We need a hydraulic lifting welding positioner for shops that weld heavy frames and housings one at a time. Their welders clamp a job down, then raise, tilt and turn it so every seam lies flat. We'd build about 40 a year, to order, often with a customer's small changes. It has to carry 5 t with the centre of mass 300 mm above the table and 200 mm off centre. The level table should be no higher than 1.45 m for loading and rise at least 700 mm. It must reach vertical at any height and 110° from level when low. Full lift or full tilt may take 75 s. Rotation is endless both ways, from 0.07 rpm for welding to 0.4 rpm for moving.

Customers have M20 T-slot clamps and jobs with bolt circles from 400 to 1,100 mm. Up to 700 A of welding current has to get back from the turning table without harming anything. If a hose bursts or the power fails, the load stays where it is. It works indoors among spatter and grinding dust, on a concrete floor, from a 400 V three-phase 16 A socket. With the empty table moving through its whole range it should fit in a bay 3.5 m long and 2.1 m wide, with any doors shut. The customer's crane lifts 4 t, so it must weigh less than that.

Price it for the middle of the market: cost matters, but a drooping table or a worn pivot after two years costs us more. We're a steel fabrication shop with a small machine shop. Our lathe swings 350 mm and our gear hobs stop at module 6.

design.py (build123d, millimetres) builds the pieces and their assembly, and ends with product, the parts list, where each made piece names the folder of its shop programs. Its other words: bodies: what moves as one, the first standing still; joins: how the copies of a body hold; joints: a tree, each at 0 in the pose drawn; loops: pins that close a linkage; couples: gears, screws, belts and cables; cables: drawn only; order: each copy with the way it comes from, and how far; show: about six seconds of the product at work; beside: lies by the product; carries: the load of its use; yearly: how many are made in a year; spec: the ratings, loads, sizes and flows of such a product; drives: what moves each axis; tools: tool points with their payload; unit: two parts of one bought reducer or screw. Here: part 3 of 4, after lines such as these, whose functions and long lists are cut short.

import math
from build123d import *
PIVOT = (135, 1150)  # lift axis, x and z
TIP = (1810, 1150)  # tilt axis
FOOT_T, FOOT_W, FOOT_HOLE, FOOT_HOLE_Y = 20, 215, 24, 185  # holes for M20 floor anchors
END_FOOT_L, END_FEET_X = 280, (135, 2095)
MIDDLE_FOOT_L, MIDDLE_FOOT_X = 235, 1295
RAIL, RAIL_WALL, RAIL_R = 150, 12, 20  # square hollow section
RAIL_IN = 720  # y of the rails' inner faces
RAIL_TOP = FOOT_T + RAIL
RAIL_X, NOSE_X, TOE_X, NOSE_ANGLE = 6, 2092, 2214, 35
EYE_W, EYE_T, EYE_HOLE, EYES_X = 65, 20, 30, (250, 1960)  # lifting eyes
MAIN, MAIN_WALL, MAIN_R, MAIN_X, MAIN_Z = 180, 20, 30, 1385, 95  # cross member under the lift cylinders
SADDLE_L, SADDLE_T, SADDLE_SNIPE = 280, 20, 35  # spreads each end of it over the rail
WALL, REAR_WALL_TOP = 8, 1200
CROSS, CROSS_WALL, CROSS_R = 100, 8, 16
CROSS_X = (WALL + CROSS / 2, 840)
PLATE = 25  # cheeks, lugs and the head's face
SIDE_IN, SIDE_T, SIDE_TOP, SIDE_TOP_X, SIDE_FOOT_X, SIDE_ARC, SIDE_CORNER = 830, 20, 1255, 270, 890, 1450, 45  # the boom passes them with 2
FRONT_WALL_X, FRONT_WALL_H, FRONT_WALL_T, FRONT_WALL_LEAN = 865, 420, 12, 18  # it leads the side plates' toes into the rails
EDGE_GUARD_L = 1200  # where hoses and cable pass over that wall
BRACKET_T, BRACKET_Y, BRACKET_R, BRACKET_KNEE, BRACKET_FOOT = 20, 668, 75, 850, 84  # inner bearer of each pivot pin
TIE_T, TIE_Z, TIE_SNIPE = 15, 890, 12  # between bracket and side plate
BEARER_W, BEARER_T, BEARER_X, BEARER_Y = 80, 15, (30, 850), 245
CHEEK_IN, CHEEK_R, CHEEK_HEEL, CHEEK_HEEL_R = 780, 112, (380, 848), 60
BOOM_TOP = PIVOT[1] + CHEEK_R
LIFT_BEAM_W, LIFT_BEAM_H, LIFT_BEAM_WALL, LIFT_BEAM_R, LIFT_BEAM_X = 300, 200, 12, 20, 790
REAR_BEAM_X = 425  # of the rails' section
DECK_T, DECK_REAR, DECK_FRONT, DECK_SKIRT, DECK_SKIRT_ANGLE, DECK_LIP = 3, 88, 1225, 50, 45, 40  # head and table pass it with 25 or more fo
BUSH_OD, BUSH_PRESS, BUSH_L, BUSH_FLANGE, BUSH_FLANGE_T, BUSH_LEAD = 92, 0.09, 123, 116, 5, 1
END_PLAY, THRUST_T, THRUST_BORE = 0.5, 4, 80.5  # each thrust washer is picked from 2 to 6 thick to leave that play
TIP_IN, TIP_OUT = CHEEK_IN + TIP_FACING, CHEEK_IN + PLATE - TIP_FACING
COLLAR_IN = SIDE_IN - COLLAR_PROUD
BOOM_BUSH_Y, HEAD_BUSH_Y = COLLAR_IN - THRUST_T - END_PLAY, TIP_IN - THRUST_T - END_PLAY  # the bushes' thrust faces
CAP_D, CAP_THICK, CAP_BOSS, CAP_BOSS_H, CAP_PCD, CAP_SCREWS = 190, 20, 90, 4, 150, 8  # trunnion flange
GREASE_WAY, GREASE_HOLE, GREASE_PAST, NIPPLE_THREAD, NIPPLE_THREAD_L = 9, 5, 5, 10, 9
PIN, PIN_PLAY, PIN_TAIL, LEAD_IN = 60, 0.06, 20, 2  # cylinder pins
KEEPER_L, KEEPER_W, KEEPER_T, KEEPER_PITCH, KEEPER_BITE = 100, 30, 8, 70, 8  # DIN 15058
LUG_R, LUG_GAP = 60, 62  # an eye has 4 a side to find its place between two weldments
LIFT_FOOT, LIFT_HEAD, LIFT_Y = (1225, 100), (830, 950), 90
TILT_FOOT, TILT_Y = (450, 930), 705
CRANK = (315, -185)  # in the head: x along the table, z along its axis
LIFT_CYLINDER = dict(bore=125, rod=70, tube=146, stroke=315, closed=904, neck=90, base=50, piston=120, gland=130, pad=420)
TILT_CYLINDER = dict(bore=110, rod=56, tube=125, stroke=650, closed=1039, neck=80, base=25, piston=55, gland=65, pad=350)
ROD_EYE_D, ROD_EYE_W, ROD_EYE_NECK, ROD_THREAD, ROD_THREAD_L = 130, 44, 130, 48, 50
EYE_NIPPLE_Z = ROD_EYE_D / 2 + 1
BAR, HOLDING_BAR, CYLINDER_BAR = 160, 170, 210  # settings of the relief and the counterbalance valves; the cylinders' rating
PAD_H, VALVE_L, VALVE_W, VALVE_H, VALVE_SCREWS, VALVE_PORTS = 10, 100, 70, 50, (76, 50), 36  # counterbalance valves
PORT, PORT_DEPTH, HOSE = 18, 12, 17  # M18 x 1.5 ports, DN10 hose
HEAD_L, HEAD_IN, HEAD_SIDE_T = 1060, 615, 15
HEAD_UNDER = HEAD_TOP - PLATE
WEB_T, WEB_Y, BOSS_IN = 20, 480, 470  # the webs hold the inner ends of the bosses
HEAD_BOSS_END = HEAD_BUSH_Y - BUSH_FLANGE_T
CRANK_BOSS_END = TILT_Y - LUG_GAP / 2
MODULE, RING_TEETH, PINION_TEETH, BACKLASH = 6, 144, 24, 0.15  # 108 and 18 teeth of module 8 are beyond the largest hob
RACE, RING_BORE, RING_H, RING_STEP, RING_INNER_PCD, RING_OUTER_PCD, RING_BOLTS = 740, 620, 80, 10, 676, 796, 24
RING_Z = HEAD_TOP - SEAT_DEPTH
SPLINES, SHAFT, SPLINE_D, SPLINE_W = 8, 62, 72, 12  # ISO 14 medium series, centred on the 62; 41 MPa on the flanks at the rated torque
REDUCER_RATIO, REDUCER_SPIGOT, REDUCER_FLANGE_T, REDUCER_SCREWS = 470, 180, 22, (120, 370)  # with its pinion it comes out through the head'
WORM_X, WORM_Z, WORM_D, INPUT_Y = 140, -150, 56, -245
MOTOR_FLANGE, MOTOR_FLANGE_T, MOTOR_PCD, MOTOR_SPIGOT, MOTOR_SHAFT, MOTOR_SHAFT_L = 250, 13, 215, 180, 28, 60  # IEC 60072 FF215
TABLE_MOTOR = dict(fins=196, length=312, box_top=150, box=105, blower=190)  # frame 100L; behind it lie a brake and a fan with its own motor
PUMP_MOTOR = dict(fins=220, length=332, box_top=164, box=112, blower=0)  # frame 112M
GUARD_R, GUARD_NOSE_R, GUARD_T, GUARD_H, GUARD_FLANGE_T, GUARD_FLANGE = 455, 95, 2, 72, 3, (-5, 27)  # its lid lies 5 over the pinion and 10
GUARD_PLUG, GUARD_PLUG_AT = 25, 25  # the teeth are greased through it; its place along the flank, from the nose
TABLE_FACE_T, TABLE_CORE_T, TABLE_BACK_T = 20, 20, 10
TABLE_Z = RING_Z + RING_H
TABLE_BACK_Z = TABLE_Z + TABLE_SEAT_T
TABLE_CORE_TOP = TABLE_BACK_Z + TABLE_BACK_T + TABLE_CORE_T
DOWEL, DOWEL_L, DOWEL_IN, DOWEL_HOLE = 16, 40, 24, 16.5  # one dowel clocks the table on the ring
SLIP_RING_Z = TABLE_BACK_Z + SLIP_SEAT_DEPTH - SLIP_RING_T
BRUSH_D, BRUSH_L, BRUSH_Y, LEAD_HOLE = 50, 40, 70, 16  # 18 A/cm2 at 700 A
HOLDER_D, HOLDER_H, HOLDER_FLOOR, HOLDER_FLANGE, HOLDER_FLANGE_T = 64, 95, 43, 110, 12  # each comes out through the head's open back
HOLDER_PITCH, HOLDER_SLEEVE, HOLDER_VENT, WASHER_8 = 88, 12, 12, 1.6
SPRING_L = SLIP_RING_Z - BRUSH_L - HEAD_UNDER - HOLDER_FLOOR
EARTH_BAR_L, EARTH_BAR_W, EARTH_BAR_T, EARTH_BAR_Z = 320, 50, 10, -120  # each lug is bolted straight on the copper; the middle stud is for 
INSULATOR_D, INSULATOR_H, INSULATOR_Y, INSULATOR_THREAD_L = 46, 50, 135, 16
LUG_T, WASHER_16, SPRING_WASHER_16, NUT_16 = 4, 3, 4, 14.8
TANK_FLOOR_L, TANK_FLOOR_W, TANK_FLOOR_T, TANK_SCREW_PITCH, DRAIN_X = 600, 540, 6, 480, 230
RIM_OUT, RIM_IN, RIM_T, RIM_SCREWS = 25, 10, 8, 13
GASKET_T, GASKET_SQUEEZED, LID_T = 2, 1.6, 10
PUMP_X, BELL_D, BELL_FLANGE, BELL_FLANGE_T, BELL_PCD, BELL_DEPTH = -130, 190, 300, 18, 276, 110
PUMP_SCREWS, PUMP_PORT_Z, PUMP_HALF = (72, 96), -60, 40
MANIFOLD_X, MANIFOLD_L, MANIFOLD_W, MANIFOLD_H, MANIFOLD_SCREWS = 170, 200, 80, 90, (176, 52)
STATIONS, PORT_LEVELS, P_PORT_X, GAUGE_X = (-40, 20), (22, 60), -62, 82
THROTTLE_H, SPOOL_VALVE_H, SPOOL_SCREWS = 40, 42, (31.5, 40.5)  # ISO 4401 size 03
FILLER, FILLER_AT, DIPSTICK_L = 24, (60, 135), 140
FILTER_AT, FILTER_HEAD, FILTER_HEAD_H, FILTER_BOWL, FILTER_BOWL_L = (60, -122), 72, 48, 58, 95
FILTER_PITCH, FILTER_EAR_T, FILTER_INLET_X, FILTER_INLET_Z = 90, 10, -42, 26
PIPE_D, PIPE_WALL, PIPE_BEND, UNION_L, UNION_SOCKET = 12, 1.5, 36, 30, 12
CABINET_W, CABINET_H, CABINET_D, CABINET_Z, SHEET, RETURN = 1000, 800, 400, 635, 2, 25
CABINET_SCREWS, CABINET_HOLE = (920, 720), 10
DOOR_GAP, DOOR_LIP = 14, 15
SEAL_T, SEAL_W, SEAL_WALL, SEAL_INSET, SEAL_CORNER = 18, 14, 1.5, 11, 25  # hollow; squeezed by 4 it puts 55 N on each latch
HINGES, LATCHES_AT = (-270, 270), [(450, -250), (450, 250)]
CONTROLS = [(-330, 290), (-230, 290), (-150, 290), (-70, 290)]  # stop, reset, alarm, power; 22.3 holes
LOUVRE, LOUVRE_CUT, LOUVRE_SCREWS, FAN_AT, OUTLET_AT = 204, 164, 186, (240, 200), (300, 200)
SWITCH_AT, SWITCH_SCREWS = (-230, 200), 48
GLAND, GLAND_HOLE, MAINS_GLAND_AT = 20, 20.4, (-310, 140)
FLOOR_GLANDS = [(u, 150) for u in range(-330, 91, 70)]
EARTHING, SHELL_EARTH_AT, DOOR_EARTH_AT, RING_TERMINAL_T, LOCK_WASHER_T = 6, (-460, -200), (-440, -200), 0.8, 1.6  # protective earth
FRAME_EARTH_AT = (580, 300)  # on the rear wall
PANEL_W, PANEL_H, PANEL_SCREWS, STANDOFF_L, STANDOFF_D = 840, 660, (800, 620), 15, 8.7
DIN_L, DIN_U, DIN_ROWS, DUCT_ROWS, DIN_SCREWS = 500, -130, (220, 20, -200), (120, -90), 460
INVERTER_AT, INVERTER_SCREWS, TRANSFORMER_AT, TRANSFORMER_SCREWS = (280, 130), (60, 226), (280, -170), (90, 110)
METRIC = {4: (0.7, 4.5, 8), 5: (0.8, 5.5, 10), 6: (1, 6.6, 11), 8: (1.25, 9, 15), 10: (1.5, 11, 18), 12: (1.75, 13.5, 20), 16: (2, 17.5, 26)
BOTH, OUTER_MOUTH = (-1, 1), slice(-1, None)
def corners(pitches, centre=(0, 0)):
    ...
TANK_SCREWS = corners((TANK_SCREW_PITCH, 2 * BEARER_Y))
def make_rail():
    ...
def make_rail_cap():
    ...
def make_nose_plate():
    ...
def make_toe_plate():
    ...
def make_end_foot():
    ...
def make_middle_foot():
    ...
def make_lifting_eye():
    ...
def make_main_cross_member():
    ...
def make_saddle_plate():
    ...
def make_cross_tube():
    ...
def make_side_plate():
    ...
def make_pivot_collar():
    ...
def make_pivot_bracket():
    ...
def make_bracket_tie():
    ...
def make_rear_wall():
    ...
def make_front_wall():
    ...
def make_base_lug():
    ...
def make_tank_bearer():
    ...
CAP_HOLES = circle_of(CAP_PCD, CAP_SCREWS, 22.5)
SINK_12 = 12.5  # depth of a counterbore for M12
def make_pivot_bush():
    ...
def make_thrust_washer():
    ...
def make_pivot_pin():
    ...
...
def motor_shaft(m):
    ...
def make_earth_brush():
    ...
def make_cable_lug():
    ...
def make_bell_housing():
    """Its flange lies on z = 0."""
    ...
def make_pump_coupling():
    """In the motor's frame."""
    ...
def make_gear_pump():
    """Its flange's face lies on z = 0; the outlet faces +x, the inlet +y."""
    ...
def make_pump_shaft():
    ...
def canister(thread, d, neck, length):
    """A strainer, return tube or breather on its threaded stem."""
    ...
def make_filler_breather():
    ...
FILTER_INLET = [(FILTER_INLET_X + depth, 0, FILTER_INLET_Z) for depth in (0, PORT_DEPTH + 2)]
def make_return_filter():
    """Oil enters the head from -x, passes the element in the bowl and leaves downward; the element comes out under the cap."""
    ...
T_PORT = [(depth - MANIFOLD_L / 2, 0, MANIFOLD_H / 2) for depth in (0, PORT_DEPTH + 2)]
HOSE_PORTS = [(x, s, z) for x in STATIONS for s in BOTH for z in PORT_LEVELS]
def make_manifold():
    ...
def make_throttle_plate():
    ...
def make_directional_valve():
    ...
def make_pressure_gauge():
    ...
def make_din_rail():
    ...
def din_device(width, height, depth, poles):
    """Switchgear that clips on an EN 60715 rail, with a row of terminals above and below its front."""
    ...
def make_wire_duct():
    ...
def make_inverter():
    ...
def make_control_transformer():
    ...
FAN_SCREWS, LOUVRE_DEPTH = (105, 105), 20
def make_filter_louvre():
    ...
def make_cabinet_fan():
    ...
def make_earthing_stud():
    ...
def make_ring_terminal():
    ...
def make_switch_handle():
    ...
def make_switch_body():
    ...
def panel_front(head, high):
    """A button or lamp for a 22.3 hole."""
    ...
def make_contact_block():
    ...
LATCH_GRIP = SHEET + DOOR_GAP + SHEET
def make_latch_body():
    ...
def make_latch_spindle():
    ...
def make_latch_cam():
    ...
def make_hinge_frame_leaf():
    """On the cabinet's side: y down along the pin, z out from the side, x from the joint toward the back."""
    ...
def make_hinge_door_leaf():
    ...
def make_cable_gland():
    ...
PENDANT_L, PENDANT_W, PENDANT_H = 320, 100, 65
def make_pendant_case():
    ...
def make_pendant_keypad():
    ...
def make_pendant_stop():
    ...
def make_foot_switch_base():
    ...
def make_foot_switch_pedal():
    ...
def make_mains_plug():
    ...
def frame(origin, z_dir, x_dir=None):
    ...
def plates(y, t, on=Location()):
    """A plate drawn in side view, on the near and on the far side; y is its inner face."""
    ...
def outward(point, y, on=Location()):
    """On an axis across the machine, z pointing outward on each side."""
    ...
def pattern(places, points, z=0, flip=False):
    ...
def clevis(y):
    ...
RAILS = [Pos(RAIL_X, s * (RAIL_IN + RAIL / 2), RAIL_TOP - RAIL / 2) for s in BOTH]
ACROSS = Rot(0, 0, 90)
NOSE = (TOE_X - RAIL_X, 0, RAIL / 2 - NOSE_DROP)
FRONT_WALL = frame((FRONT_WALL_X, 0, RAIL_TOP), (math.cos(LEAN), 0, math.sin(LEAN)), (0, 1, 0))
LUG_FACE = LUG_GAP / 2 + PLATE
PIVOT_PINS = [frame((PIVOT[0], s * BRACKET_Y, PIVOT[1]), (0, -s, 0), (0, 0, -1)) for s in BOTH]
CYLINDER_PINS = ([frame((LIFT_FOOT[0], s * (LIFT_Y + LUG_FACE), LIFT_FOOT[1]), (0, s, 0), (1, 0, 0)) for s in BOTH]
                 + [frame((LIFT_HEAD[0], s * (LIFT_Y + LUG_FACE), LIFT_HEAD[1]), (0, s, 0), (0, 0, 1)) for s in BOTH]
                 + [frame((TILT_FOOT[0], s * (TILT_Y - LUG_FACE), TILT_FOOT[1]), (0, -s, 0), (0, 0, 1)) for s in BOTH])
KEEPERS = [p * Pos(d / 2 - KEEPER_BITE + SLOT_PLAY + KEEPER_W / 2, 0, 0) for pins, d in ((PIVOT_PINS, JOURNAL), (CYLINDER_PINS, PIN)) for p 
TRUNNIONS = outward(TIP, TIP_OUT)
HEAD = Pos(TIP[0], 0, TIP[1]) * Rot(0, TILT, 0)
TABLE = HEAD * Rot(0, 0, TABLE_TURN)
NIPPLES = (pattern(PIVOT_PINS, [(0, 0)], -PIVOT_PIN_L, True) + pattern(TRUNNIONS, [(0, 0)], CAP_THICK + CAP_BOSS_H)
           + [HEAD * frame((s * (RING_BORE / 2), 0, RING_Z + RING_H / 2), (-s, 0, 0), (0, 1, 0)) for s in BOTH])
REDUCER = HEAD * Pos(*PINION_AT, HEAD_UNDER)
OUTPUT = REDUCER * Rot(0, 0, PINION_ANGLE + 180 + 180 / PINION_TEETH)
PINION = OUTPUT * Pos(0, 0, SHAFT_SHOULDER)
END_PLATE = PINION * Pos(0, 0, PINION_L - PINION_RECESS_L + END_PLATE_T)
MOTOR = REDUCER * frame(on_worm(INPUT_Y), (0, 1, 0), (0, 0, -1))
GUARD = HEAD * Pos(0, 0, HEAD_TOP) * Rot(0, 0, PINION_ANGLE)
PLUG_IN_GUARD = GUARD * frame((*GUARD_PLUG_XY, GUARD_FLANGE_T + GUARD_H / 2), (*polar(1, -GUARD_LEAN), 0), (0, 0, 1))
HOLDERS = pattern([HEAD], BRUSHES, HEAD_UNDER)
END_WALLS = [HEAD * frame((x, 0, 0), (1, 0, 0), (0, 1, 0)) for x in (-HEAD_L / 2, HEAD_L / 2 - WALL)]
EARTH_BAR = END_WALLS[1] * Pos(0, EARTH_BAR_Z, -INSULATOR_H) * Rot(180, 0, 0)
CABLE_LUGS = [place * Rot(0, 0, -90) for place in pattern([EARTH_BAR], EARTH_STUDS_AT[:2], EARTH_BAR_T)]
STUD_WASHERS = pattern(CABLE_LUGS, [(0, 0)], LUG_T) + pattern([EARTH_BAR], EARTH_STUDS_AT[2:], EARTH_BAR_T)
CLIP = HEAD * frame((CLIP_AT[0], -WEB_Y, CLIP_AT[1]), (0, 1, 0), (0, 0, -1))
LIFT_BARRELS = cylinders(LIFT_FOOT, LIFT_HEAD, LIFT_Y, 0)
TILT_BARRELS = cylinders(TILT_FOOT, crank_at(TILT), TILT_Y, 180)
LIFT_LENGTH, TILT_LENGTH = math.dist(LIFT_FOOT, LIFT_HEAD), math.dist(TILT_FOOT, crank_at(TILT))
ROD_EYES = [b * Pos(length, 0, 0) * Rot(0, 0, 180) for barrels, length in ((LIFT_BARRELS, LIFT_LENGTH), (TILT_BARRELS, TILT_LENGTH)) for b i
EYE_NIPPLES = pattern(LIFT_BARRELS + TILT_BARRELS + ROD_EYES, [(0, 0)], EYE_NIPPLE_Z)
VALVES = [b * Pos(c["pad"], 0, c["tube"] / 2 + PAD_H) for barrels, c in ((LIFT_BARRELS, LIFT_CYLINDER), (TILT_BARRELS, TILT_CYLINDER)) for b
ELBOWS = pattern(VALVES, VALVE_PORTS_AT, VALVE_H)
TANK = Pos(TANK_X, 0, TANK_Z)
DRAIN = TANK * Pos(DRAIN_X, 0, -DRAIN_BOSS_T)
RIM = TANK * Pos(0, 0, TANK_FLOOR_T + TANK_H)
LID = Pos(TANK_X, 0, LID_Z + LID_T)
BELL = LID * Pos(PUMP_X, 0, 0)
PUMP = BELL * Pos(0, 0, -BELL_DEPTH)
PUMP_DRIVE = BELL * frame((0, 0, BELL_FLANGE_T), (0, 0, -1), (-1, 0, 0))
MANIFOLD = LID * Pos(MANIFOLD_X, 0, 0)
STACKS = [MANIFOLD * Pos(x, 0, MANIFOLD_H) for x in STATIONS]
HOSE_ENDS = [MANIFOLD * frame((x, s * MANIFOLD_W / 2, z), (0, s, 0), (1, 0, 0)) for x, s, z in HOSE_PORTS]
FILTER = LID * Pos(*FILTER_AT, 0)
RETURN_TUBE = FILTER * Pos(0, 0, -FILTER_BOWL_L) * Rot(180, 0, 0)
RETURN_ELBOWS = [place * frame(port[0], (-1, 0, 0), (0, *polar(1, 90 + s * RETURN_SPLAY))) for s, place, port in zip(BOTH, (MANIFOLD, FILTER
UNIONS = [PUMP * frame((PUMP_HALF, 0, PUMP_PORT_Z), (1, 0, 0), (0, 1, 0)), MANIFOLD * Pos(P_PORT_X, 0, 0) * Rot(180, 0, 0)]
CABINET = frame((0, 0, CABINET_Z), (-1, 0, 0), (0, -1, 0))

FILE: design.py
FLOOR = CABINET * frame((0, -CABINET_H / 2, 0), (0, 1, 0), (-1, 0, 0))
DOOR = CABINET * Pos(0, 0, CABINET_D + DOOR_GAP + SHEET)
PANEL = CABINET * Pos(0, 0, STANDOFF_L + SHEET)
SWITCH_SIDE = lambda at: CABINET * frame((-CABINET_W / 2, *at), (-1, 0, 0), (0, 0, 1))
LOUVRES = [SWITCH_SIDE(FAN_AT), FLOOR * Pos(*OUTLET_AT, 0) * Rot(180, 0, 0)]
FAN = LOUVRES[0] * Pos(0, 0, -LOUVRE_DEPTH) * Rot(180, 0, 0)
SWITCH = SWITCH_SIDE(SWITCH_AT)
HINGE_PLACES = [CABINET * frame((-CABINET_W / 2, v, CABINET_D + 1), (-1, 0, 0), (0, 0, -1)) for v in HINGES]
GLANDS = [CABINET * frame((CABINET_W / 2, *MAINS_GLAND_AT), (1, 0, 0), (0, 1, 0)), *pattern([FLOOR], FLOOR_GLANDS, flip=True)]
CLINCH_NUTS = pattern([SWITCH_SIDE(at) for at in SWITCH_SIDE_NUTS], [(0, 0)], -SHEET, True) + pattern([FLOOR], OUTLET_NUTS, SHEET) + pattern([PANEL], PANEL_NUTS, -SHEET, True)
BUTTONS = pattern([DOOR], CONTROLS)
EARTHS = [CABINET * Pos(*SHELL_EARTH_AT, 0), DOOR * Pos(*DOOR_EARTH_AT, 0) * Rot(0, 180, 0)]
FRAME_EARTH = frame((SHEET, *FRAME_EARTH_AT), (-1, 0, 0), (0, 1, 0))
LATCHES = pattern([DOOR], LATCHES_AT)
COIL_AT, PENDANT_TURN = (-900, 430), -70
PENDANT = Pos(*COIL_AT, 0) * Rot(0, 0, PENDANT_TURN) * Pos(-35, 0, 0)
PEDAL = Pos(-720, 860, 0) * Rot(0, 0, -110)
PLUG = frame((-950, -300, 33), (-0.8, -0.6, 0), (0, 0, 1))

# switchgear: name, what it is, grams, finish, width, height, depth, poles, row, places along the rail
SWITCHGEAR = {
    "Main breaker": ("miniature circuit breaker 3-pole C16, 400 V", 360, "white plastic", 54, 85, 75, 3, 0, (-325,)),
    "Inverter breaker": ("miniature circuit breaker 3-pole C10, 400 V", 360, "white plastic", 54, 85, 75, 3, 0, (-265,)),
    "Transformer breaker": ("transformer protection switch 0.63 to 1 A, 400 V", 290, "grey plastic", 45, 90, 85, 3, 0, (-205,)),
    "Motor protection switch": ("motor protection switch 6 to 10 A, 400 V, for the pump", 290, "grey plastic", 45, 90, 85, 3, 0, (-140,)),
    "Phase relay": ("phase-sequence relay 400 V", 120, "white plastic", 22.5, 90, 75, 3, 0, (-85,)),
    "Fan breaker": ("miniature circuit breaker 1-pole C1, 230 V, for the table motor's fan and brake", 120, "white plastic", 18, 85, 75, 1, 0, (-50,)),
    "DC supply": ("rail power supply 230 V to 24 V DC, 5 A, 120 W", 600, "aluminium", 55, 120, 110, 4, 0, (10,)),
    "Contactor": ("contactor 3-pole 18 A AC-3 with a mirror contact, coil 24 V DC with suppressor", 490, "dark grey plastic", 45, 80, 95, 5, 1, (-290, -240, -190)),
    "Safety relay": ("two-channel safety relay for emergency stops, monitored reset, three outputs of 6 A, 24 V DC", 280, "yellow plastic", 45, 100, 110, 7, 1, (-135,)),
    "Valve relay": ("plug-in relay 24 V DC, two contacts of 8 A, with socket and diode", 70, "blue plastic", 16, 78, 65, 3, 1, (-90, -70, -50, -30)),
    "Brake relay": ("plug-in relay 24 V DC, two contacts of 8 A, with socket and diode, for the table motor's brake and fan", 70, "blue plastic", 16, 78, 65, 3, 1, (-10,)),
    "Terminal block": ("terminal block, 60 ways of 4 mm2 with earth terminals and bridging combs, 32 A", 730, "grey plastic", 375, 56, 48, 60, 2, (-130,)),
}


def on_rail(name):
    return [PANEL * Pos(u, DIN_ROWS[SWITCHGEAR[name][7]], 0) for u in SWITCHGEAR[name][8]]


def switchgear(name):
    device = din_device(*SWITCHGEAR[name][3:7])
    return [place * device for place in on_rail(name)]


def copies(places, piece):
    return [place * piece for place in places]


if __name__ == "__main__":
    m4x8, m4x16, m6x16, m8x25 = button_screw(4, 8), button_screw(4, 16), button_screw(6, 16), cap_screw(8, 25)
    hex_m12x25, washer_8 = hex_screw(12, 25), sleeve(16, 8.4, WASHER_8)
    assembly = Compound(children=[
        *copies(RAILS, make_rail()),  # Rail
        *copies([r * Rot(0, -90, 0) for r in RAILS], make_rail_cap()),  # Rail cap
        *copies([r * Pos(NOSE) * Rot(0, NOSE_ANGLE, 0) * Rot(0, 0, 180) for r in RAILS], make_nose_plate()),  # Nose plate
        *copies([r * Pos(NOSE) * Rot(0, 90, 0) for r in RAILS], make_toe_plate()),  # Toe plate
        *copies([Pos(x, s * RAIL_IN, 0) * Rot(0, 0, 90 - 90 * s) for s in BOTH for x in END_FEET_X], make_end_foot()),  # End foot
        *copies([Pos(MIDDLE_FOOT_X, s * RAIL_IN, 0) * Rot(0, 0, 90 - 90 * s) for s in BOTH], make_middle_foot()),  # Middle foot
        *copies([frame((x, s * (RAIL_IN + RAIL + EYE_W / 2), FOOT_T), (1, 0, 0), (0, 1, 0)) for s in BOTH for x in EYES_X], make_lifting_eye()),  # Lifting eye
        *copies(plates(RAIL_IN - SADDLE_T, SADDLE_T, Pos(MAIN_X, 0, MAIN_Z)), make_saddle_plate()),  # Saddle plate
        Pos(MAIN_X, 0, MAIN_Z) * ACROSS * make_main_cross_member(),  # Main cross member-1
        *copies([Pos(x, 0, RAIL_TOP - CROSS / 2) * ACROSS for x in CROSS_X], make_cross_tube()),  # Cross tube
        *copies(plates(SIDE_IN, SIDE_T), make_side_plate()),  # Side plate
        *copies(outward(PIVOT, SIDE_IN + SIDE_T), make_pivot_collar()),  # Pivot collar
        *copies(plates(BRACKET_Y, BRACKET_T), make_pivot_bracket()),  # Pivot bracket
        *copies([Pos(WALL, s * (SIDE_IN + BRACKET_Y + BRACKET_T) / 2, TIE_Z) for s in BOTH], make_bracket_tie()),  # Bracket tie
        frame((0, 0, 0), (1, 0, 0), (0, 1, 0)) * make_rear_wall(),  # Rear wall-1
        FRONT_WALL * make_front_wall(),  # Front wall-1
        FRONT_WALL * Pos(0, FRONT_WALL_H, 0) * make_edge_guard(),  # Edge guard-1
        *copies(clevis(LIFT_Y), make_base_lug()),  # Base lug
        *copies([Pos(0, s * BEARER_Y, RAIL_TOP + BEARER_T / 2) for s in BOTH], make_tank_bearer()),  # Tank bearer
        *copies(PIVOT_PINS, make_pivot_pin()),  # Pivot pin
        *copies(CYLINDER_PINS, make_cylinder_pin()),  # Cylinder pin
        *copies(KEEPERS, make_keeper_plate()),  # Keeper plate
        *copies(pattern(KEEPERS, [(0, s * KEEPER_PITCH / 2) for s in BOTH], KEEPER_T), hex_m12x25),  # Keeper screw with thread lock
        *copies(NIPPLES + EYE_NIPPLES, make_grease_nipple()),  # Grease nipple
        *copies(outward(PIVOT, COLLAR_IN - THRUST_T) + outward(TIP, TIP_IN - THRUST_T), make_thrust_washer()),  # Thrust washer

        *copies(plates(CHEEK_IN, PLATE), make_cheek()),  # Cheek
        *copies(outward(PIVOT, BOOM_BUSH_Y - BUSH_FLANGE_T), make_boom_boss()),  # Boom boss
        Pos(LIFT_BEAM_X, 0, BOOM_TOP - LIFT_BEAM_H / 2) * ACROSS * make_lift_beam(),  # Lift beam-1
        Pos(REAR_BEAM_X, 0, BOOM_TOP - RAIL / 2) * ACROSS * make_rear_beam(),  # Rear beam-1
        *copies(clevis(LIFT_Y), make_lift_lug()),  # Lift lug
        *copies(plates(TILT_Y - LUG_FACE, PLATE), make_tilt_lug()),  # Tilt lug
        *copies(pattern(outward(TILT_FOOT, CHEEK_IN), [(0, 0)], flip=True), make_tilt_boss()),  # Tilt boss
        *copies(outward(PIVOT, BOOM_BUSH_Y) + outward((0, 0), HEAD_BUSH_Y, HEAD), make_pivot_bush()),  # Pivot bush
        Pos(0, 0, BOOM_TOP) * make_deck(),  # Deck-1
        *copies(pattern([Pos(0, 0, BOOM_TOP)], DECK_HOLES, DECK_T), m6x16),  # Deck screw with thread lock
        *copies(TRUNNIONS, make_trunnion()),  # Trunnion
        *copies(pattern(TRUNNIONS, CAP_HOLES, CAP_THICK - SINK_12), cap_screw(12, 30)),  # Trunnion screw with thread lock

        *copies(LIFT_BARRELS, cylinder_barrel(LIFT_CYLINDER)),  # Lift cylinder barrel
        *copies([b * Pos(LIFT_LENGTH - LIFT_CYLINDER["closed"], 0, 0) for b in LIFT_BARRELS], cylinder_rod(LIFT_CYLINDER)),  # Lift cylinder rod
        *copies(TILT_BARRELS, cylinder_barrel(TILT_CYLINDER)),  # Tilt cylinder barrel
        *copies([b * Pos(TILT_LENGTH - TILT_CYLINDER["closed"], 0, 0) for b in TILT_BARRELS], cylinder_rod(TILT_CYLINDER)),  # Tilt cylinder rod
        *copies(ROD_EYES, make_rod_eye()),  # Rod eye
        *copies(VALVES, make_counterbalance_valve()),  # Counterbalance valve
        *copies(pattern(VALVES, corners(VALVE_SCREWS), VALVE_H), cap_screw(8, 60)),  # Counterbalance screw
        *copies(ELBOWS + RETURN_ELBOWS, make_hose_elbow()),  # Hose elbow

        HEAD * Pos(0, 0, HEAD_UNDER) * make_head_face(),  # Head face-1
        *copies(plates(HEAD_IN, HEAD_SIDE_T, HEAD), make_head_side()),  # Head side
        END_WALLS[0] * make_head_rear_wall(),  # Head rear wall-1
        END_WALLS[1] * make_head_front_wall(),  # Head front wall-1
        *copies(plates(WEB_Y, WEB_T, HEAD), make_head_web()),  # Head web
        *copies(outward((0, 0), HEAD_BOSS_END, HEAD), make_trunnion_boss()),  # Trunnion boss
        *copies(outward(CRANK, CRANK_BOSS_END, HEAD), make_crank_boss()),  # Crank boss
        *copies(outward(CRANK, CRANK_BOSS_END + LUG_GAP, HEAD), make_crank_pin()),  # Crank pin
        *copies(pattern(outward(CRANK, BOSS_IN, HEAD), [(0, 0)], flip=True), cap_screw(16, 120)),  # Crank screw with thread lock
        REDUCER * make_reducer_housing(),  # Reducer housing-1
        OUTPUT * make_reducer_output(),  # Reducer output-1
        MOTOR * make_reducer_input(),  # Reducer input-1
        *copies(pattern([REDUCER], REDUCER_HOLES, -REDUCER_FLANGE_T, True), hex_screw(16, 40)),  # Reducer screw with thread lock
        MOTOR * motor_housing(TABLE_MOTOR),  # Table motor-1
        MOTOR * motor_cowl(TABLE_MOTOR),  # Table motor cowl-1
        MOTOR * motor_blower(TABLE_MOTOR),  # Table motor fan-1
        MOTOR * motor_shaft(TABLE_MOTOR),  # Table motor shaft-1
        *copies(pattern([MOTOR, PUMP_DRIVE], MOTOR_HOLES, -MOTOR_FLANGE_T, True), hex_m12x25),  # Motor screw with thread lock
        PINION * make_pinion(),  # Pinion-1
        END_PLATE * make_end_plate(),  # End plate-1
        END_PLATE * Pos(0, 0, -0.06) * make_end_plate_screw(),  # End plate screw with thread lock-1
        HEAD * Pos(0, 0, RING_Z) * make_slewing_inner_ring(),  # Slewing inner ring-1
        TABLE * Pos(0, 0, RING_Z) * make_slewing_gear_ring(),  # Slewing gear ring-1
        *copies(pattern([HEAD], INNER_HOLES, TABLE_Z - RING_STEP - RING_SINK), cap_screw(16, 70)),  # Ring screw
        GUARD * make_guard_flange(),  # Guard flange-1
        GUARD * Pos(0, 0, GUARD_FLANGE_T) * make_guard_band(),  # Guard band-1
        GUARD * Pos(0, 0, GUARD_FLANGE_T + GUARD_H) * make_guard_lid(),  # Guard lid-1

        PLUG_IN_GUARD * make_guard_plug(),  # Guard plug-1
        *copies(pattern([GUARD], GUARD_HOLES, GUARD_FLANGE_T), m6x16),  # Guard screw with thread lock
        *copies(HOLDERS, make_brush_holder()),  # Brush holder
        *copies(pattern(HOLDERS, HOLDER_HOLES, flip=True), sleeve(HOLDER_SLEEVE, 8.4, HOLDER_FLANGE_T)),  # Holder sleeve
        *copies(pattern(HOLDERS, HOLDER_HOLES, -HOLDER_FLANGE_T, True), washer_8),  # Holder washer
        *copies(pattern(HOLDERS, HOLDER_HOLES, -HOLDER_FLANGE_T - WASHER_8, True), m8x25),  # Holder screw with thread lock
        *copies(pattern(HOLDERS, [(0, 0)], HOLDER_FLOOR), make_brush_spring()),  # Brush spring
        *copies(pattern(HOLDERS, [(0, 0)], HOLDER_FLOOR + SPRING_L), make_earth_brush()),  # Earth brush
        *copies(pattern([EARTH_BAR], INSULATORS_AT, -INSULATOR_H), make_stand_off_insulator()),  # Stand-off insulator
        *copies(pattern([EARTH_BAR], INSULATORS_AT, -INSULATOR_H - WALL, True) + pattern([EARTH_BAR], INSULATORS_AT, EARTH_BAR_T), cap_screw(10, 20)),  # Insulator screw with thread lock
        EARTH_BAR * make_earth_bar(),  # Earth bar-1
        *copies(CABLE_LUGS, make_cable_lug()),  # Cable lug
        *copies(pattern([EARTH_BAR], EARTH_STUDS_AT, -SPRING_WASHER_16), sleeve(39, 17, SPRING_WASHER_16)),  # Conical washer
        *copies(pattern([EARTH_BAR], EARTH_STUDS_AT, -SPRING_WASHER_16, True), hex_screw(16, 45)),  # Earth stud
        *copies(STUD_WASHERS, sleeve(30, 17, WASHER_16)),  # Earth washer
        *copies(pattern(STUD_WASHERS, [(0, 0)], WASHER_16), nut(16, 24, NUT_16)),  # Earth nut
        CLIP * make_cable_clip(),  # Cable clip-1
        CLIP * Pos(0, 0, 2) * m6x16,  # Clip screw with thread lock-1

        TABLE * Pos(*DOWEL_AT, TABLE_Z - DOWEL_IN) * make_dowel(),  # Table dowel-1
        TABLE * Pos(0, 0, TABLE_BACK_Z) * Rot(180, 0, 0) * make_table_seat_ring(),  # Table seat ring-1
        TABLE * Pos(0, 0, TABLE_BACK_Z) * make_table_back(),  # Table back-1
        TABLE * Pos(0, 0, TABLE_BACK_Z + TABLE_BACK_T) * make_table_core(),  # Table core-1
        TABLE * Pos(0, 0, TABLE_CORE_TOP) * make_table_face(),  # Table face-1
        *copies(pattern([TABLE], OUTER_HOLES, TABLE_CORE_TOP), cap_screw(16, 70)),  # Table screw
        TABLE * Pos(0, 0, SLIP_RING_Z) * make_slip_ring(),  # Slip ring-1
        *copies(pattern([TABLE], SLIP_RING_HOLES, SLIP_RING_Z, True), button_screw(8, 20)),  # Slip ring screw with thread lock

        TANK * make_tank_floor(),  # Tank floor-1
        *copies([TANK * Pos(0, 0, TANK_FLOOR_T) * Rot(0, 0, a) for a in (0, 180)], make_tank_wall()),  # Tank wall
        RIM * make_tank_rim(),  # Tank rim-1
        RIM * Pos(0, 0, RIM_T) * make_tank_gasket(),  # Tank gasket-1
        LID * Pos(0, 0, -LID_T) * make_tank_lid(),  # Tank lid-1
        *copies(pattern([TANK], TANK_SCREWS, TANK_FLOOR_T), cap_screw(10, 20)),  # Tank screw with thread lock
        *copies(pattern([LID], LID_HOLES), cap_screw(8, 20)),  # Lid screw with thread lock
        DRAIN * make_drain_boss(),  # Drain boss-1
        DRAIN * Rot(180, 0, 0) * make_drain_plug(),  # Drain plug-1
        BELL * make_bell_housing(),  # Bell housing-1
        *copies(pattern([BELL], BELL_HOLES, BELL_FLANGE_T), cap_screw(8, 30)),  # Bell screw with thread lock
        PUMP_DRIVE * motor_housing(PUMP_MOTOR),  # Pump motor-1
        PUMP_DRIVE * motor_cowl(PUMP_MOTOR),  # Pump motor cowl-1
        PUMP_DRIVE * motor_shaft(PUMP_MOTOR),  # Pump motor shaft-1
        PUMP_DRIVE * make_pump_coupling(),  # Pump coupling-1
        PUMP * make_gear_pump(),  # Gear pump-1
        PUMP * make_pump_shaft(),  # Pump shaft-1
        *copies(pattern([PUMP], corners(PUMP_SCREWS), -13, True), m8x25),  # Pump screw with thread lock
        PUMP * frame((0, PUMP_HALF, PUMP_PORT_Z), (0, 1, 0), (1, 0, 0)) * canister(22, 60, 22, 95),  # Suction strainer-1
        *copies(UNIONS, make_pipe_union()),  # Pipe union
        PUMP * Pos(PUMP_HALF + UNION_L - UNION_SOCKET, 0, PUMP_PORT_Z) * make_pressure_pipe(),  # Pressure pipe-1
        MANIFOLD * make_manifold(),  # Manifold-1
        *copies(pattern([MANIFOLD], MANIFOLD_HOLES, MANIFOLD_H), cap_screw(8, 100)),  # Manifold screw with thread lock
        FILTER * make_return_filter(),  # Return filter-1
        *copies(pattern([FILTER], FILTER_HOLES, FILTER_EAR_T), cap_screw(8, 20)),  # Filter screw with thread lock
        RETURN_TUBE * canister(22, 28, 20, 100),  # Return tube-1
        *copies(STACKS, make_throttle_plate()),  # Throttle plate
        *copies(pattern(STACKS, [(0, 0)], THROTTLE_H), make_directional_valve()),  # Directional valve
        *copies(pattern(STACKS, corners(SPOOL_SCREWS), THROTTLE_H + SPOOL_VALVE_H), cap_screw(5, 90)),  # Valve screw
        MANIFOLD * Pos(GAUGE_X, 0, MANIFOLD_H) * make_pressure_gauge(),  # Pressure gauge-1
        LID * Pos(*FILLER_AT, 0) * make_filler_breather(),  # Filler breather-1
        *copies(HOSE_ENDS, make_hose_end()),  # Hose end

        CABINET * make_cabinet_shell(),  # Cabinet shell-1
        CABINET * frame((0, CABINET_H / 2, 0), (0, -1, 0), (1, 0, 0)) * make_cabinet_roof(),  # Cabinet roof-1
        FLOOR * make_cabinet_floor(),  # Cabinet floor-1
        *copies(pattern([CABINET], corners(CABINET_SCREWS), SHEET), washer_8),  # Cabinet washer
        *copies(pattern([CABINET], corners(CABINET_SCREWS), SHEET + WASHER_8), cap_screw(8, 12)),  # Cabinet screw
        *copies(pattern([CABINET], corners(PANEL_SCREWS)), sleeve(STANDOFF_D, 6, STANDOFF_L)),  # Panel standoff
        PANEL * Pos(0, 0, -SHEET) * make_mounting_panel(),  # Mounting panel-1
        *copies(CLINCH_NUTS, make_clinch_nut()),  # Clinch nut
        *copies(pattern([PANEL], corners(PANEL_SCREWS)), m6x16),  # Panel screw
        *copies(pattern([PANEL], [(DIN_U, v) for v in DIN_ROWS]), make_din_rail()),  # DIN rail
        *copies(pattern([PANEL], [(DIN_U, v) for v in DUCT_ROWS]), make_wire_duct()),  # Wire duct
        PANEL * Pos(*INVERTER_AT, 0) * make_inverter(),  # Inverter-1
        PANEL * Pos(*TRANSFORMER_AT, 0) * make_control_transformer(),  # Control transformer-1
        *copies(pattern([PANEL], PANEL_NUTS[:6], 1) + pattern([PANEL], PANEL_NUTS[6:10], 2) + pattern([PANEL], PANEL_NUTS[10:], 3), m4x8),  # Gear screw
        *switchgear("Main breaker"),  # Main breaker
        *switchgear("Inverter breaker"),  # Inverter breaker
        *switchgear("Transformer breaker"),  # Transformer breaker
        *switchgear("Motor protection switch"),  # Motor protection switch
        *switchgear("Phase relay"),  # Phase relay
        *switchgear("Fan breaker"),  # Fan breaker
        *switchgear("DC supply"),  # DC supply
        *switchgear("Contactor"),  # Contactor
        *switchgear("Safety relay"),  # Safety relay
        *switchgear("Valve relay"),  # Valve relay
        *switchgear("Brake relay"),  # Brake relay
        *switchgear("Terminal block"),  # Terminal block
        *copies(LOUVRES, make_filter_louvre()),  # Filter louvre
        *copies(pattern(LOUVRES, corners((LOUVRE_SCREWS, LOUVRE_SCREWS)), 10), m4x16),  # Louvre screw
        FAN * make_cabinet_fan(),  # Cabinet fan-1
        *copies(pattern([FAN], corners(FAN_SCREWS), 25), cap_screw(4, 35)),  # Fan screw
        SWITCH * make_switch_handle(),  # Main switch handle-1
        SWITCH * make_switch_body(),  # Main switch body-1
        *copies(pattern([SWITCH], corners((SWITCH_SCREWS, SWITCH_SCREWS)), 6), m4x16),  # Switch screw
        *copies(GLANDS, make_cable_gland()),  # Cable gland
        *copies(pattern(GLANDS, [(0, 0)], -SHEET, True), nut(GLAND, 26, 6)),  # Gland nut
        DOOR * Rot(180, 0, 0) * make_cabinet_door(),  # Cabinet door-1
        DOOR * Pos(0, 0, -SHEET) * Rot(180, 0, 0) * make_door_seal(),  # Door seal-1
        *copies(HINGE_PLACES, make_hinge_frame_leaf()),  # Hinge frame leaf
        *copies(HINGE_PLACES, make_hinge_door_leaf()),  # Hinge door leaf
        *copies(pattern(HINGE_PLACES, LEAF_HOLES, 4), m4x8),  # Hinge screw
        *copies(LATCHES, make_latch_body()),  # Latch body
        *copies(LATCHES, make_latch_spindle()),  # Latch spindle
        *copies(pattern(LATCHES, [(0, 0)], -SHEET, True), nut(22, 27, 5)),  # Latch nut
        *copies(LATCHES, make_latch_cam()),  # Latch cam
        *copies(pattern(LATCHES, [(0, 0)], -LATCH_GRIP - 4, True), m6x16),  # Cam screw with thread lock
        BUTTONS[0] * panel_front(40, 39),  # Emergency stop-1
        BUTTONS[1] * panel_front(23, 15),  # Reset button-1
        BUTTONS[2] * panel_front(28, 16),  # Alarm lamp-1
        BUTTONS[3] * panel_front(28, 16),  # Power lamp-1
        *copies(BUTTONS, make_contact_block()),  # Contact block
        *copies(EARTHS, make_earthing_stud()),  # Earthing stud
        *copies(pattern([*EARTHS, FRAME_EARTH], [(0, 0)], SHEET), make_ring_terminal()),  # Ring terminal
        *copies(pattern([*EARTHS, FRAME_EARTH], [(0, 0)], SHEET + RING_TERMINAL_T), sleeve(11.8, 6.1, LOCK_WASHER_T)),  # Lock washer
        *copies(pattern(EARTHS, [(0, 0)], SHEET + RING_TERMINAL_T + LOCK_WASHER_T), nut(EARTHING, 10, 5.2)),  # Earthing nut
        FRAME_EARTH * Pos(0, 0, SHEET + RING_TERMINAL_T + LOCK_WASHER_T) * button_screw(EARTHING, 10),  # Earthing screw-1
        PENDANT * make_pendant_case(),  # Pendant case-1
        PENDANT * Pos(0, 0, PENDANT_H) * make_pendant_keypad(),  # Pendant keypad-1
        PENDANT * Pos(122, 0, PENDANT_H) * make_pendant_stop(),  # Pendant stop button-1
        PEDAL * make_foot_switch_base(),  # Foot switch base-1
        *copies([PEDAL * Pos(44 * s, 0, 0) for s in BOTH], make_foot_switch_pedal()),  # Foot switch pedal
        PLUG * make_mains_plug(),  # Mains plug-1
    ])


# ================================================================ product
def each(name, *numbers):
    """Copies 1 to n, or those numbered."""
    return [f"{name}-{k}" for k in (range(1, numbers[0] + 1) if len(numbers) == 1 else numbers)]


def one(*names):
    return [f"{name}-1" for name in names]


def spot(place, point=(0, 0, 0)):
    return [round(c, 3) for c in (place * Pos(*point)).position]


def way(place, vector=(0, 0, 1)):
    return [round(c, 6) for c in (place * Pos(*vector)).position - place.position]


def thread(male, d, start, end, pitch=None):
    return {"male": male, "d": d, "pitch": pitch or METRIC[d][0], "from": list(start), "to": list(end)}


def tapped(points, d, z0, z1, pitch=None):
    return [thread(False, d, (x, y, z0), (x, y, z1), pitch) for x, y in points]


def stem(d, length=PORT_DEPTH, pitch=1.5):
    return [thread(True, d, (0, 0, 0), (0, 0, -length), pitch)]


def unit(name, grams, finish, material="steel", threads=None):
    return {"bought": name, "grams": grams, "finish": finish, "material": material, **({"threads": threads} if threads else {})}


RED, BLACK, GREY, BLUE = "#7f1d1c paint", "black paint", "light grey paint", "#2a5d9c paint"
S355, S235, ALLOY, DC01 = "structural steel S355", "mild steel S235", "alloy steel 42CrMo4", "steel DC01"  # the alloy bar comes quenched and tempered
MADE = [
    (S355, RED, "Rail, Rail cap, Nose plate, Toe plate, End foot, Middle foot, Lifting eye, Saddle plate, Main cross member, Cross tube, Side plate, Pivot collar, Pivot bracket, Bracket tie, Rear wall, Front wall, Base lug, Tank bearer"),
    (S355, RED, "Cheek, Boom boss, Lift beam, Rear beam, Lift lug, Tilt lug, Tilt boss, Deck, Keeper plate"),
    (S355, RED, "Head face, Head side, Head rear wall, Head front wall, Head web, Trunnion boss, Crank boss"),
    (S235, RED, "Tank floor, Drain boss, Tank wall, Tank rim, Tank lid"),
    (S235, BLACK, "Guard flange, Guard band, Guard lid"),
    (S355, BLACK, "Table seat ring, Table back, Table core, Table face"),
    (S355, "blackened steel", "End plate"),
    (ALLOY, "blackened steel", "Cylinder pin"),
    (ALLOY, RED, "Pivot pin, Trunnion, Crank pin"),
    (ALLOY, "steel", "Pinion"),
    ("phosphor bronze", "bronze", "Pivot bush"),
    ("copper", "copper", "Slip ring, Earth bar"),
    ("phenolic laminate", "brown plastic", "Brush holder"),
    ("stainless steel 304", "stainless steel", "Thrust washer"),
    ("stainless steel 304", "stainless steel", "Brush spring"),
    ("rubber NBR", "black rubber", "Tank gasket"),
    (S235, "steel", "Pressure pipe"),
    (DC01, GREY, "Cabinet shell, Cabinet roof, Cabinet floor, Cabinet door"),
    ("galvanised steel DX51D", "zinc steel", "Mounting panel"),
]
STANDARD = {
    "ISO4017 M12x25": "Keeper screw with thread lock, Motor screw with thread lock", "ISO7380 M6x16": "Deck screw with thread lock, Guard screw with thread lock, Clip screw with thread lock, Panel screw, Cam screw with thread lock",
    "ISO4762 M12x30": "Trunnion screw with thread lock", "ISO4017 M16x40": "Reducer screw with thread lock", "ISO4762 M8x60": "Counterbalance screw",
    "ISO4762 M16x120": "Crank screw with thread lock", "ISO4762 M16x70": "Ring screw, Table screw", "ISO10642 M12x30": "End plate screw with thread lock",
    "ISO7380 M8x20": "Slip ring screw with thread lock", "ISO4762 M10x20": "Tank screw with thread lock, Insulator screw with thread lock", "ISO4762 M8x12": "Cabinet screw", "ISO4762 M8x20": "Lid screw with thread lock, Filter screw with thread lock",
    "ISO4762 M8x25": "Holder screw with thread lock, Pump screw with thread lock", "ISO4762 M8x30": "Bell screw with thread lock", "CLINCH M4": "Clinch nut", "ISO7380 M6x10": "Earthing screw",
    "ISO4762 M8x100": "Manifold screw with thread lock", "ISO4762 M5x90": "Valve screw", "ISO7380 M4x8": "Gear screw, Hinge screw",
    "ISO7380 M4x16": "Louvre screw, Switch screw", "ISO4762 M4x35": "Fan screw", "STANDOFF M6x15": "Panel standoff", "ISO7089 M8": "Holder washer, Cabinet washer",
    f"ISO2338 {DOWEL}x{DOWEL_L}": "Table dowel", "STUD M6x16": "Earthing stud", "ISO4032 M6": "Earthing nut",
    "ISO4017 M16x45": "Earth stud", "ISO7089 M16": "Earth washer", "ISO4032 M16": "Earth nut",
}
EYE_THREAD = tapped([(0, 0)], NIPPLE_THREAD, EYE_NIPPLE_Z, EYE_NIPPLE_Z - NIPPLE_THREAD_L, 1)


def cylinder_pieces(name, c, grams):
    sold = f"double-acting hydraulic cylinder, bore {c['bore']}, rod {c['rod']}, stroke {c['stroke']}, {CYLINDER_BAR} bar, with a greased spherical eye"
    top, shoulder = c["tube"] / 2 + PAD_H, c["closed"] - ROD_EYE_NECK
    return {f"{name} cylinder barrel": unit(sold, grams[0], RED, threads=tapped(corners(VALVE_SCREWS, (c["pad"], 0)), 8, top, top - 14) + EYE_THREAD),
            f"{name} cylinder rod": unit(sold, grams[1], "chrome", threads=[thread(True, ROD_THREAD, (shoulder, 0, 0), (shoulder + ROD_THREAD_L, 0, 0), 2)])}


def motor_pieces(name, sold, grams):
    return {name + part: unit(sold, g, finish, material) for part, g, finish, material in zip(("", " cowl", " shaft"), grams, (BLUE, BLUE, "steel"), ("aluminium", "steel", "steel"))}


REDUCER_SOLD = f"helical-worm reducer {REDUCER_RATIO}:1, self-locking, 2,700 N m, splined shaft ISO 14 {SPLINES}x{SHAFT}x{SPLINE_D}, for an IEC 100 B5 motor"
TABLE_MOTOR_SOLD = "IEC induction motor 100L B5, 2.2 kW, 1430 rpm, 230/400 V, with thermistors, a spring-applied brake of 8 N m, 25 W, on a bridge rectifier for 230 V, and a separately driven fan IC416, 230 V 55 W"
RING_SOLD = f"four-point ball slewing bearing, raceway {RACE}, external gear module {MODULE} with {RING_TEETH} hardened teeth, lip seals"
HINGE_SOLD, LATCH_SOLD = "lift-off cabinet hinge", "quarter-turn cabinet latch M22x1.5"
PENDANT_SOLD = "pendant 24 V with six hold-to-run buttons, speed potentiometer, display and emergency stop"
PUMP_SOLD = "hydraulic gear pump, group 2, 9.5 cm3 a turn"
PEDAL_SOLD = "double foot switch 15 A, 182 x 134"
BOUGHT = {
    **cylinder_pieces("Lift", LIFT_CYLINDER, (40200, 27800)),
    **cylinder_pieces("Tilt", TILT_CYLINDER, (27800, 19300)),
    "Rod eye": unit(f"hydraulic rod end, bore {PIN}, M{ROD_THREAD}x2, with a greased spherical plain bearing", 5500, RED,
                    threads=[thread(False, ROD_THREAD, (ROD_EYE_NECK, 0, 0), (ROD_EYE_NECK - ROD_THREAD_L - 3, 0, 0), 2), *EYE_THREAD]),
    "Counterbalance valve": unit(f"dual counterbalance valve, flanged, 40 L/min, set to {HOLDING_BAR} bar", 2600, "blackened steel", threads=tapped(VALVE_PORTS_AT, PORT, VALVE_H, VALVE_H - PORT_DEPTH - 2, 1.5)),
    "Hose elbow": unit("swivel elbow M18x1.5, crimped on DN10 2SC hose, 330 bar", 190, "zinc steel", threads=stem(PORT)),
    "Hose end": unit("straight hose end M18x1.5, crimped on DN10 2SC hose, 330 bar", 130, "zinc steel", threads=stem(PORT)),
    "Grease nipple": unit("grease nipple M10x1 DIN 71412 A", 6.1, "zinc steel", threads=stem(NIPPLE_THREAD, 5.5, 1)),
    "Reducer housing": unit(REDUCER_SOLD, 96000, RED, "cast iron", [thread(False, 12, (WORM_X + x, INPUT_Y, WORM_Z + z), (WORM_X + x, INPUT_Y + 16, WORM_Z + z)) for x, z in MOTOR_HOLES]),
    "Reducer output": unit(REDUCER_SOLD, 28000, "steel", threads=tapped([(0, 0)], 12, SHAFT_END, SHAFT_END - 28)),
    "Reducer input": unit(REDUCER_SOLD, 6500, "steel"),
    **motor_pieces("Table motor", TABLE_MOTOR_SOLD, (20980, 1700, 2000)),
    "Table motor fan": unit(TABLE_MOTOR_SOLD, 1500, BLUE, "aluminium"),
    **motor_pieces("Pump motor", "IEC induction motor 112M B5, 4 kW, 1440 rpm, 400 V", (24640, 840, 2520)),
    "Slewing inner ring": unit(RING_SOLD, 68000, "blackened steel", threads=[thread(False, NIPPLE_THREAD, *ends, 1) for ends in RING_GREASE]),
    "Slewing gear ring": unit(RING_SOLD, 79000, "blackened steel", threads=tapped(OUTER_HOLES, 16, RING_H, RING_H - RING_THREAD_L)),
    "Earth brush": unit(f"copper-graphite earthing brush, {BRUSH_D} round, 400 A, with a screwed-on 70 mm2 lead", 420, "#6b4a3a paint", "copper"),
    "Holder sleeve": unit(f"spacer sleeve {HOLDER_SLEEVE} x 8.4 x {HOLDER_FLANGE_T}", 5, "zinc steel"),
    "Cable lug": unit("copper cable lug 70 mm2, M16", 50, "copper", "copper"),
    "Conical washer": unit("conical washer DIN 6796 for M16, 17 x 39 x 4, 5.25 high until it is tightened flat", 30, "blackened steel"),
    "Stand-off insulator": unit(f"busbar stand-off insulator, {INSULATOR_H} high, two M10 inserts", 150, "red plastic", "PA6-GF30",
                                tapped([(0, 0)], 10, 0, INSULATOR_THREAD_L) + tapped([(0, 0)], 10, INSULATOR_H, INSULATOR_H - INSULATOR_THREAD_L)),
    "Door seal": unit(f"self-adhesive hollow D-profile {SEAL_W} x {SEAL_T} of EPDM sponge, 60 N a metre when squeezed by 4", 160, "black rubber", "rubber EPDM"),
    "Guard plug": unit(f"hole plug {GUARD_PLUG} mm, flat head 30, panel 0.8 to 3.2", 2, "black plastic", "PA6"),
    "Edge guard": unit(f"edge protection profile for {FRONT_WALL_T} mm plate, {EDGE_GUARD_L} long", 230, "black rubber", "rubber NBR"),
    "Cable clip": unit("rubber-lined P-clip 13, DIN 3016", 12, "zinc steel"),
    "Drain plug": unit("screw plug M18x1.5 DIN 908 with sealing ring", 32, "zinc steel", threads=stem(PORT)),
    "Bell housing": unit("bell housing, IEC 112 B5 to a group 2 gear pump, with tank flange", 3900, "aluminium", "aluminium",
                         tapped(MOTOR_HOLES, 12, BELL_FLANGE_T, 0) + tapped(corners(PUMP_SCREWS), 8, -BELL_DEPTH, 14 - BELL_DEPTH)),
    "Pump coupling": unit("jaw coupling, bores 28 and 17, keyed", 900, "aluminium", "aluminium"),
    "Pump shaft": unit(PUMP_SOLD, 200, "steel"),
    "Gear pump": unit(PUMP_SOLD, 2300, "aluminium", "aluminium",
                      [thread(False, PORT, (PUMP_HALF, 0, PUMP_PORT_Z), (PUMP_HALF - PORT_DEPTH - 2, 0, PUMP_PORT_Z), 1.5), thread(False, 22, (0, PUMP_HALF, PUMP_PORT_Z), (0, PUMP_HALF - 16, PUMP_PORT_Z), 1.5)]),
    "Suction strainer": unit("suction strainer 125 micron, 25 L/min, M22x1.5", 220, "zinc steel", threads=stem(22)),
    "Return filter": unit("tank-top return filter 25 micron with bypass and flange seal, 30 L/min, in M18x1.5, out M22x1.5", 650, "aluminium", "aluminium",
                          [thread(False, PORT, *FILTER_INLET, 1.5), *tapped([(0, 0)], 22, -FILTER_BOWL_L, PORT_DEPTH + 2 - FILTER_BOWL_L, 1.5)]),
    "Return tube": unit("return tube with diffuser, 120 long, M22x1.5", 160, "zinc steel", threads=stem(22)),
    "Filler breather": unit("filler breather with dipstick, M24x1.5", 160, "black plastic", "PA6", stem(FILLER)),
    "Pipe union": unit("cutting-ring union ISO 8434-1, 12L to M18x1.5", 75, "zinc steel", threads=stem(PORT)),
    "Manifold": unit(f"two-station ISO 4401-03 manifold with relief valve, set to {BAR} bar", 10400, "blackened steel", threads=[thread(False, PORT, *T_PORT, 1.5),
        *tapped([(P_PORT_X, 0)], PORT, 0, PORT_DEPTH + 2, 1.5), *tapped([(GAUGE_X, 0)], 14, MANIFOLD_H, MANIFOLD_H - PORT_DEPTH - 2, 1.5),
        *[thread(False, PORT, (x, s * MANIFOLD_W / 2, z), (x, s * (MANIFOLD_W / 2 - PORT_DEPTH - 2), z), 1.5) for x, s, z in HOSE_PORTS],
        *[t for x in STATIONS for t in tapped(corners(SPOOL_SCREWS, (x, 0)), 5, MANIFOLD_H, MANIFOLD_H - 12)]]),
    "Throttle plate": unit("sandwich throttle check valve ISO 4401-03, meter-in on A and B", 1100, "blackened steel"),
    "Directional valve": unit("4/3 spring-centred solenoid valve ISO 4401-03, A and B to tank at centre, 24 V DC, 30 W", 1950, "blackened steel"),
    "Pressure gauge": unit("pressure gauge 63, 0 to 250 bar, M14x1.5", 200, "stainless steel", threads=stem(14)),
    "DIN rail": unit(f"mounting rail EN 60715, 35 x 7.5 x {DIN_L}", 170, "zinc steel"),
    "Wire duct": unit(f"slotted wiring duct 40 x 60 x {DIN_L}", 180, "grey plastic", "PVC"),
    "Inverter": unit("frequency inverter 2.2 kW, 400 V, 5.6 A, vector control, with safe torque off, thermistor input and brake output", 2100, "dark grey plastic", "PC"),
    "Control transformer": unit("control transformer 400 V to 230 V, 250 VA", 4200, "dark grey paint"),
    **{name: unit(*row[:3], "PA6") for name, row in SWITCHGEAR.items()},
    "Filter louvre": unit(f"filter louvre {LOUVRE} square, IP54", 330, "light grey plastic", "ABS", tapped(corners(FAN_SCREWS), 4, -LOUVRE_DEPTH, 12 - LOUVRE_DEPTH)),
    "Cabinet fan": unit("fan 120 x 25, 24 V, 4 W", 150, "black plastic", "PBT-GF30"),
    "Main switch handle": unit("lockable rotary handle, 64 square", 60, "red plastic", "PA6"),
    "Main switch body": unit("main switch 3-pole 32 A, 400 V, with an earth terminal", 190, "black plastic", "PA6", tapped(corners((SWITCH_SCREWS, SWITCH_SCREWS)), 4, -SHEET, -14)),
    "Cable gland": unit("cable gland M20x1.5, clamps 6 to 13, IP68", 12, "black plastic", "PA6", stem(GLAND, 10)),
    "Ring terminal": unit("crimp ring terminal M6, 4 to 6 mm2", 2, "yellow plastic", "copper"),
    "Lock washer": unit("spring lock washer M6, DIN 127 B, 6.1 x 11.8 x 1.6", 0.8, "zinc steel"),
    "Gland nut": unit("lock nut M20x1.5", 3, "black plastic", "PA6", tapped([(0, 0)], GLAND, 0, 6, 1.5)),
    "Hinge frame leaf": unit(HINGE_SOLD, 90, "zinc steel"),
    "Hinge door leaf": unit(HINGE_SOLD, 50, GREY),
    "Latch body": unit(LATCH_SOLD, 35, "chrome", "zinc", stem(22, 15)),
    "Latch spindle": unit(LATCH_SOLD, 15, "chrome", "zinc", tapped([(0, 0)], 6, -LATCH_GRIP - 3.5, -5)),
    "Latch cam": unit("latch cam 45, square 8", 28, "zinc steel"),
    "Latch nut": unit("lock nut M22x1.5", 9, "zinc steel", threads=tapped([(0, 0)], 22, 0, 5, 1.5)),
    "Emergency stop": unit("emergency stop, 40 mushroom for a 22.3 hole, turn to release", 35, "red plastic", "PA6", stem(22, 13)),
    "Reset button": unit("push button for a 22.3 hole", 18, "blue plastic", "PA6", stem(22, 13)),
    "Alarm lamp": unit("signal lamp for a 22.3 hole, yellow, 24 V", 15, "yellow plastic", "PC", stem(22, 13)),
    "Power lamp": unit("signal lamp for a 22.3 hole, green, 24 V", 15, "green plastic", "PC", stem(22, 13)),
    "Contact block": unit("contact and lamp block on its collar, two circuits, 24 V, 6 A", 30, "black plastic", "PA6", tapped([(0, 0)], 22, -SHEET, -14, 1.5)),
    "Pendant case": unit(PENDANT_SOLD, 700, "orange plastic", "ABS"),
    "Pendant keypad": unit(PENDANT_SOLD, 160, "black plastic", "ABS"),
    "Pendant stop button": unit(PENDANT_SOLD, 40, "red plastic", "PA6"),
    "Foot switch base": unit(PEDAL_SOLD, 459, "dark grey paint"),
    "Foot switch pedal": unit(PEDAL_SOLD, 46, "black plastic", "ABS"),
    "Mains plug": unit("plug IEC 60309, 16 A, 400 V, 3P+N+E", 170, "red plastic", "PA6"),
}


# ---------------------------------------------------------------- joins
# Welds are MAG fillets with a throat of 0.7 x the thinner plate, to 10; on the cabinet TIG. Base, boom, head and table are stress-relieved before they are bored and faced.
# Inside the two clevises of the base the fillets have a throat of 5, which leaves each cylinder's eye free to float.
# The boring bar enters each axis from outside: through the collars, the boom's bosses, the cheeks' tips and the head's bosses.
# The slewing ring's M16 screws are of class 10.9, tightened crosswise to 250 N m on bare faces.
# The main cross member and the boom's beams are bevelled and welded through; bevels and beads aren't drawn
def joined(kind, firsts, seconds):
    """Pair by pair; the shorter list repeats."""
    return [[firsts[k % len(firsts)], seconds[k % len(seconds)], kind] for k in range(max(len(firsts), len(seconds)))]


def welded(firsts, *others):
    return [join for seconds in others for join in joined("weld", firsts, seconds)]


SIDE_CLINCH, FLOOR_CLINCH, PANEL_CLINCH = [each("Clinch nut", len(CLINCH_NUTS))[a:b] for a, b in ((0, 8), (8, 12), (12, None))]
RAIL_PAIR, SIDE_PAIR, CHEEK_PAIR, HEAD_PAIR, WEB_PAIR = each("Rail", 2), each("Side plate", 2), each("Cheek", 2), each("Head side", 2), each("Head web", 2)
JOINS = [
    *welded(RAIL_PAIR, each("Rail cap", 2), each("Nose plate", 2), each("Toe plate", 2), each("End foot", 1, 3, 2, 4), each("Middle foot", 2), each("Lifting eye", 1, 3, 2, 4),
            each("Saddle plate", 2), ["Cross tube-1"], ["Cross tube-2"], SIDE_PAIR),
    *welded(SIDE_PAIR, each("Pivot collar", 2), one("Rear wall"), one("Front wall")),
    *welded(one("Rear wall"), each("Pivot bracket", 2), ["Cross tube-1"]), *welded(each("Pivot bracket", 2), ["Cross tube-1"]),
    *welded(one("Front wall"), RAIL_PAIR, ["Cross tube-2"]),
    *welded(each("Bracket tie", 2), each("Pivot bracket", 2), SIDE_PAIR, one("Rear wall")),
    *welded(one("Main cross member"), each("Base lug", 4), each("Saddle plate", 2)),
    *welded(each("Saddle plate", 2), each("Middle foot", 2)),
    *welded(each("Tank bearer", 2), ["Cross tube-1"], ["Cross tube-2"]),
    *welded(CHEEK_PAIR, each("Boom boss", 2), each("Tilt boss", 2), one("Lift beam"), one("Rear beam")),
    *welded(one("Lift beam"), each("Lift lug", 4)),
    *welded(one("Rear beam"), each("Tilt lug", 2)),
    *welded(one("Head face"), HEAD_PAIR, WEB_PAIR, one("Head rear wall", "Head front wall")),
    *welded(HEAD_PAIR, one("Head rear wall"), one("Head front wall"), each("Trunnion boss", 2), each("Crank boss", 2)),
    *welded(WEB_PAIR, one("Head front wall"), each("Trunnion boss", 2), each("Crank boss", 2)),
    *welded(one("Guard band"), one("Guard flange", "Guard lid")),
    *welded(one("Table core"), one("Table face", "Table back")), ["Table seat ring-1", "Table back-1", "weld"],
    *welded(each("Tank wall", 2), one("Tank floor"), one("Tank rim")), ["Tank wall-1", "Tank wall-2", "weld"], ["Drain boss-1", "Tank floor-1", "weld"],
    *welded(one("Cabinet shell"), one("Cabinet roof", "Cabinet floor")),
    *welded(one("Cabinet door"), each("Hinge door leaf", 2)),
    *joined("press", each("Pivot bush", 4), each("Boom boss", 2) + each("Trunnion boss", 2)),
    ["Table dowel-1", "Slewing gear ring-1", "press"],
    *joined("press", each("Panel standoff", 4), one("Cabinet shell")),
    *joined("press", SIDE_CLINCH, one("Cabinet shell")), *joined("press", FLOOR_CLINCH, one("Cabinet floor")), *joined("press", PANEL_CLINCH, one("Mounting panel")),
    *joined("press", each("Earthing stud", 2), one("Cabinet shell", "Cabinet door")),
    *joined("crimp", one("Pressure pipe"), each("Pipe union", 2)),  # the nuts drive cutting rings into the pipe
    *[join for name, row in SWITCHGEAR.items() for join in joined("snap", each(name, len(row[8])), [f"DIN rail-{row[7] + 1}"])],
    ["Door seal-1", "Cabinet door-1", "glue"], ["Edge guard-1", "Front wall-1", "glue"], ["Guard plug-1", "Guard band-1", "snap"],
]

# ---------------------------------------------------------------- bodies, joints and drives
CYLINDERS = [("near lift", "Lift", 1), ("far lift", "Lift", 2), ("near tilt", "Tilt", 1), ("far tilt", "Tilt", 2)]
LATCH_JOINTS = ["lower latch", "upper latch"]
EYE_NIPPLE_COPIES = each("Grease nipple", len(NIPPLES + EYE_NIPPLES))[len(NIPPLES):]
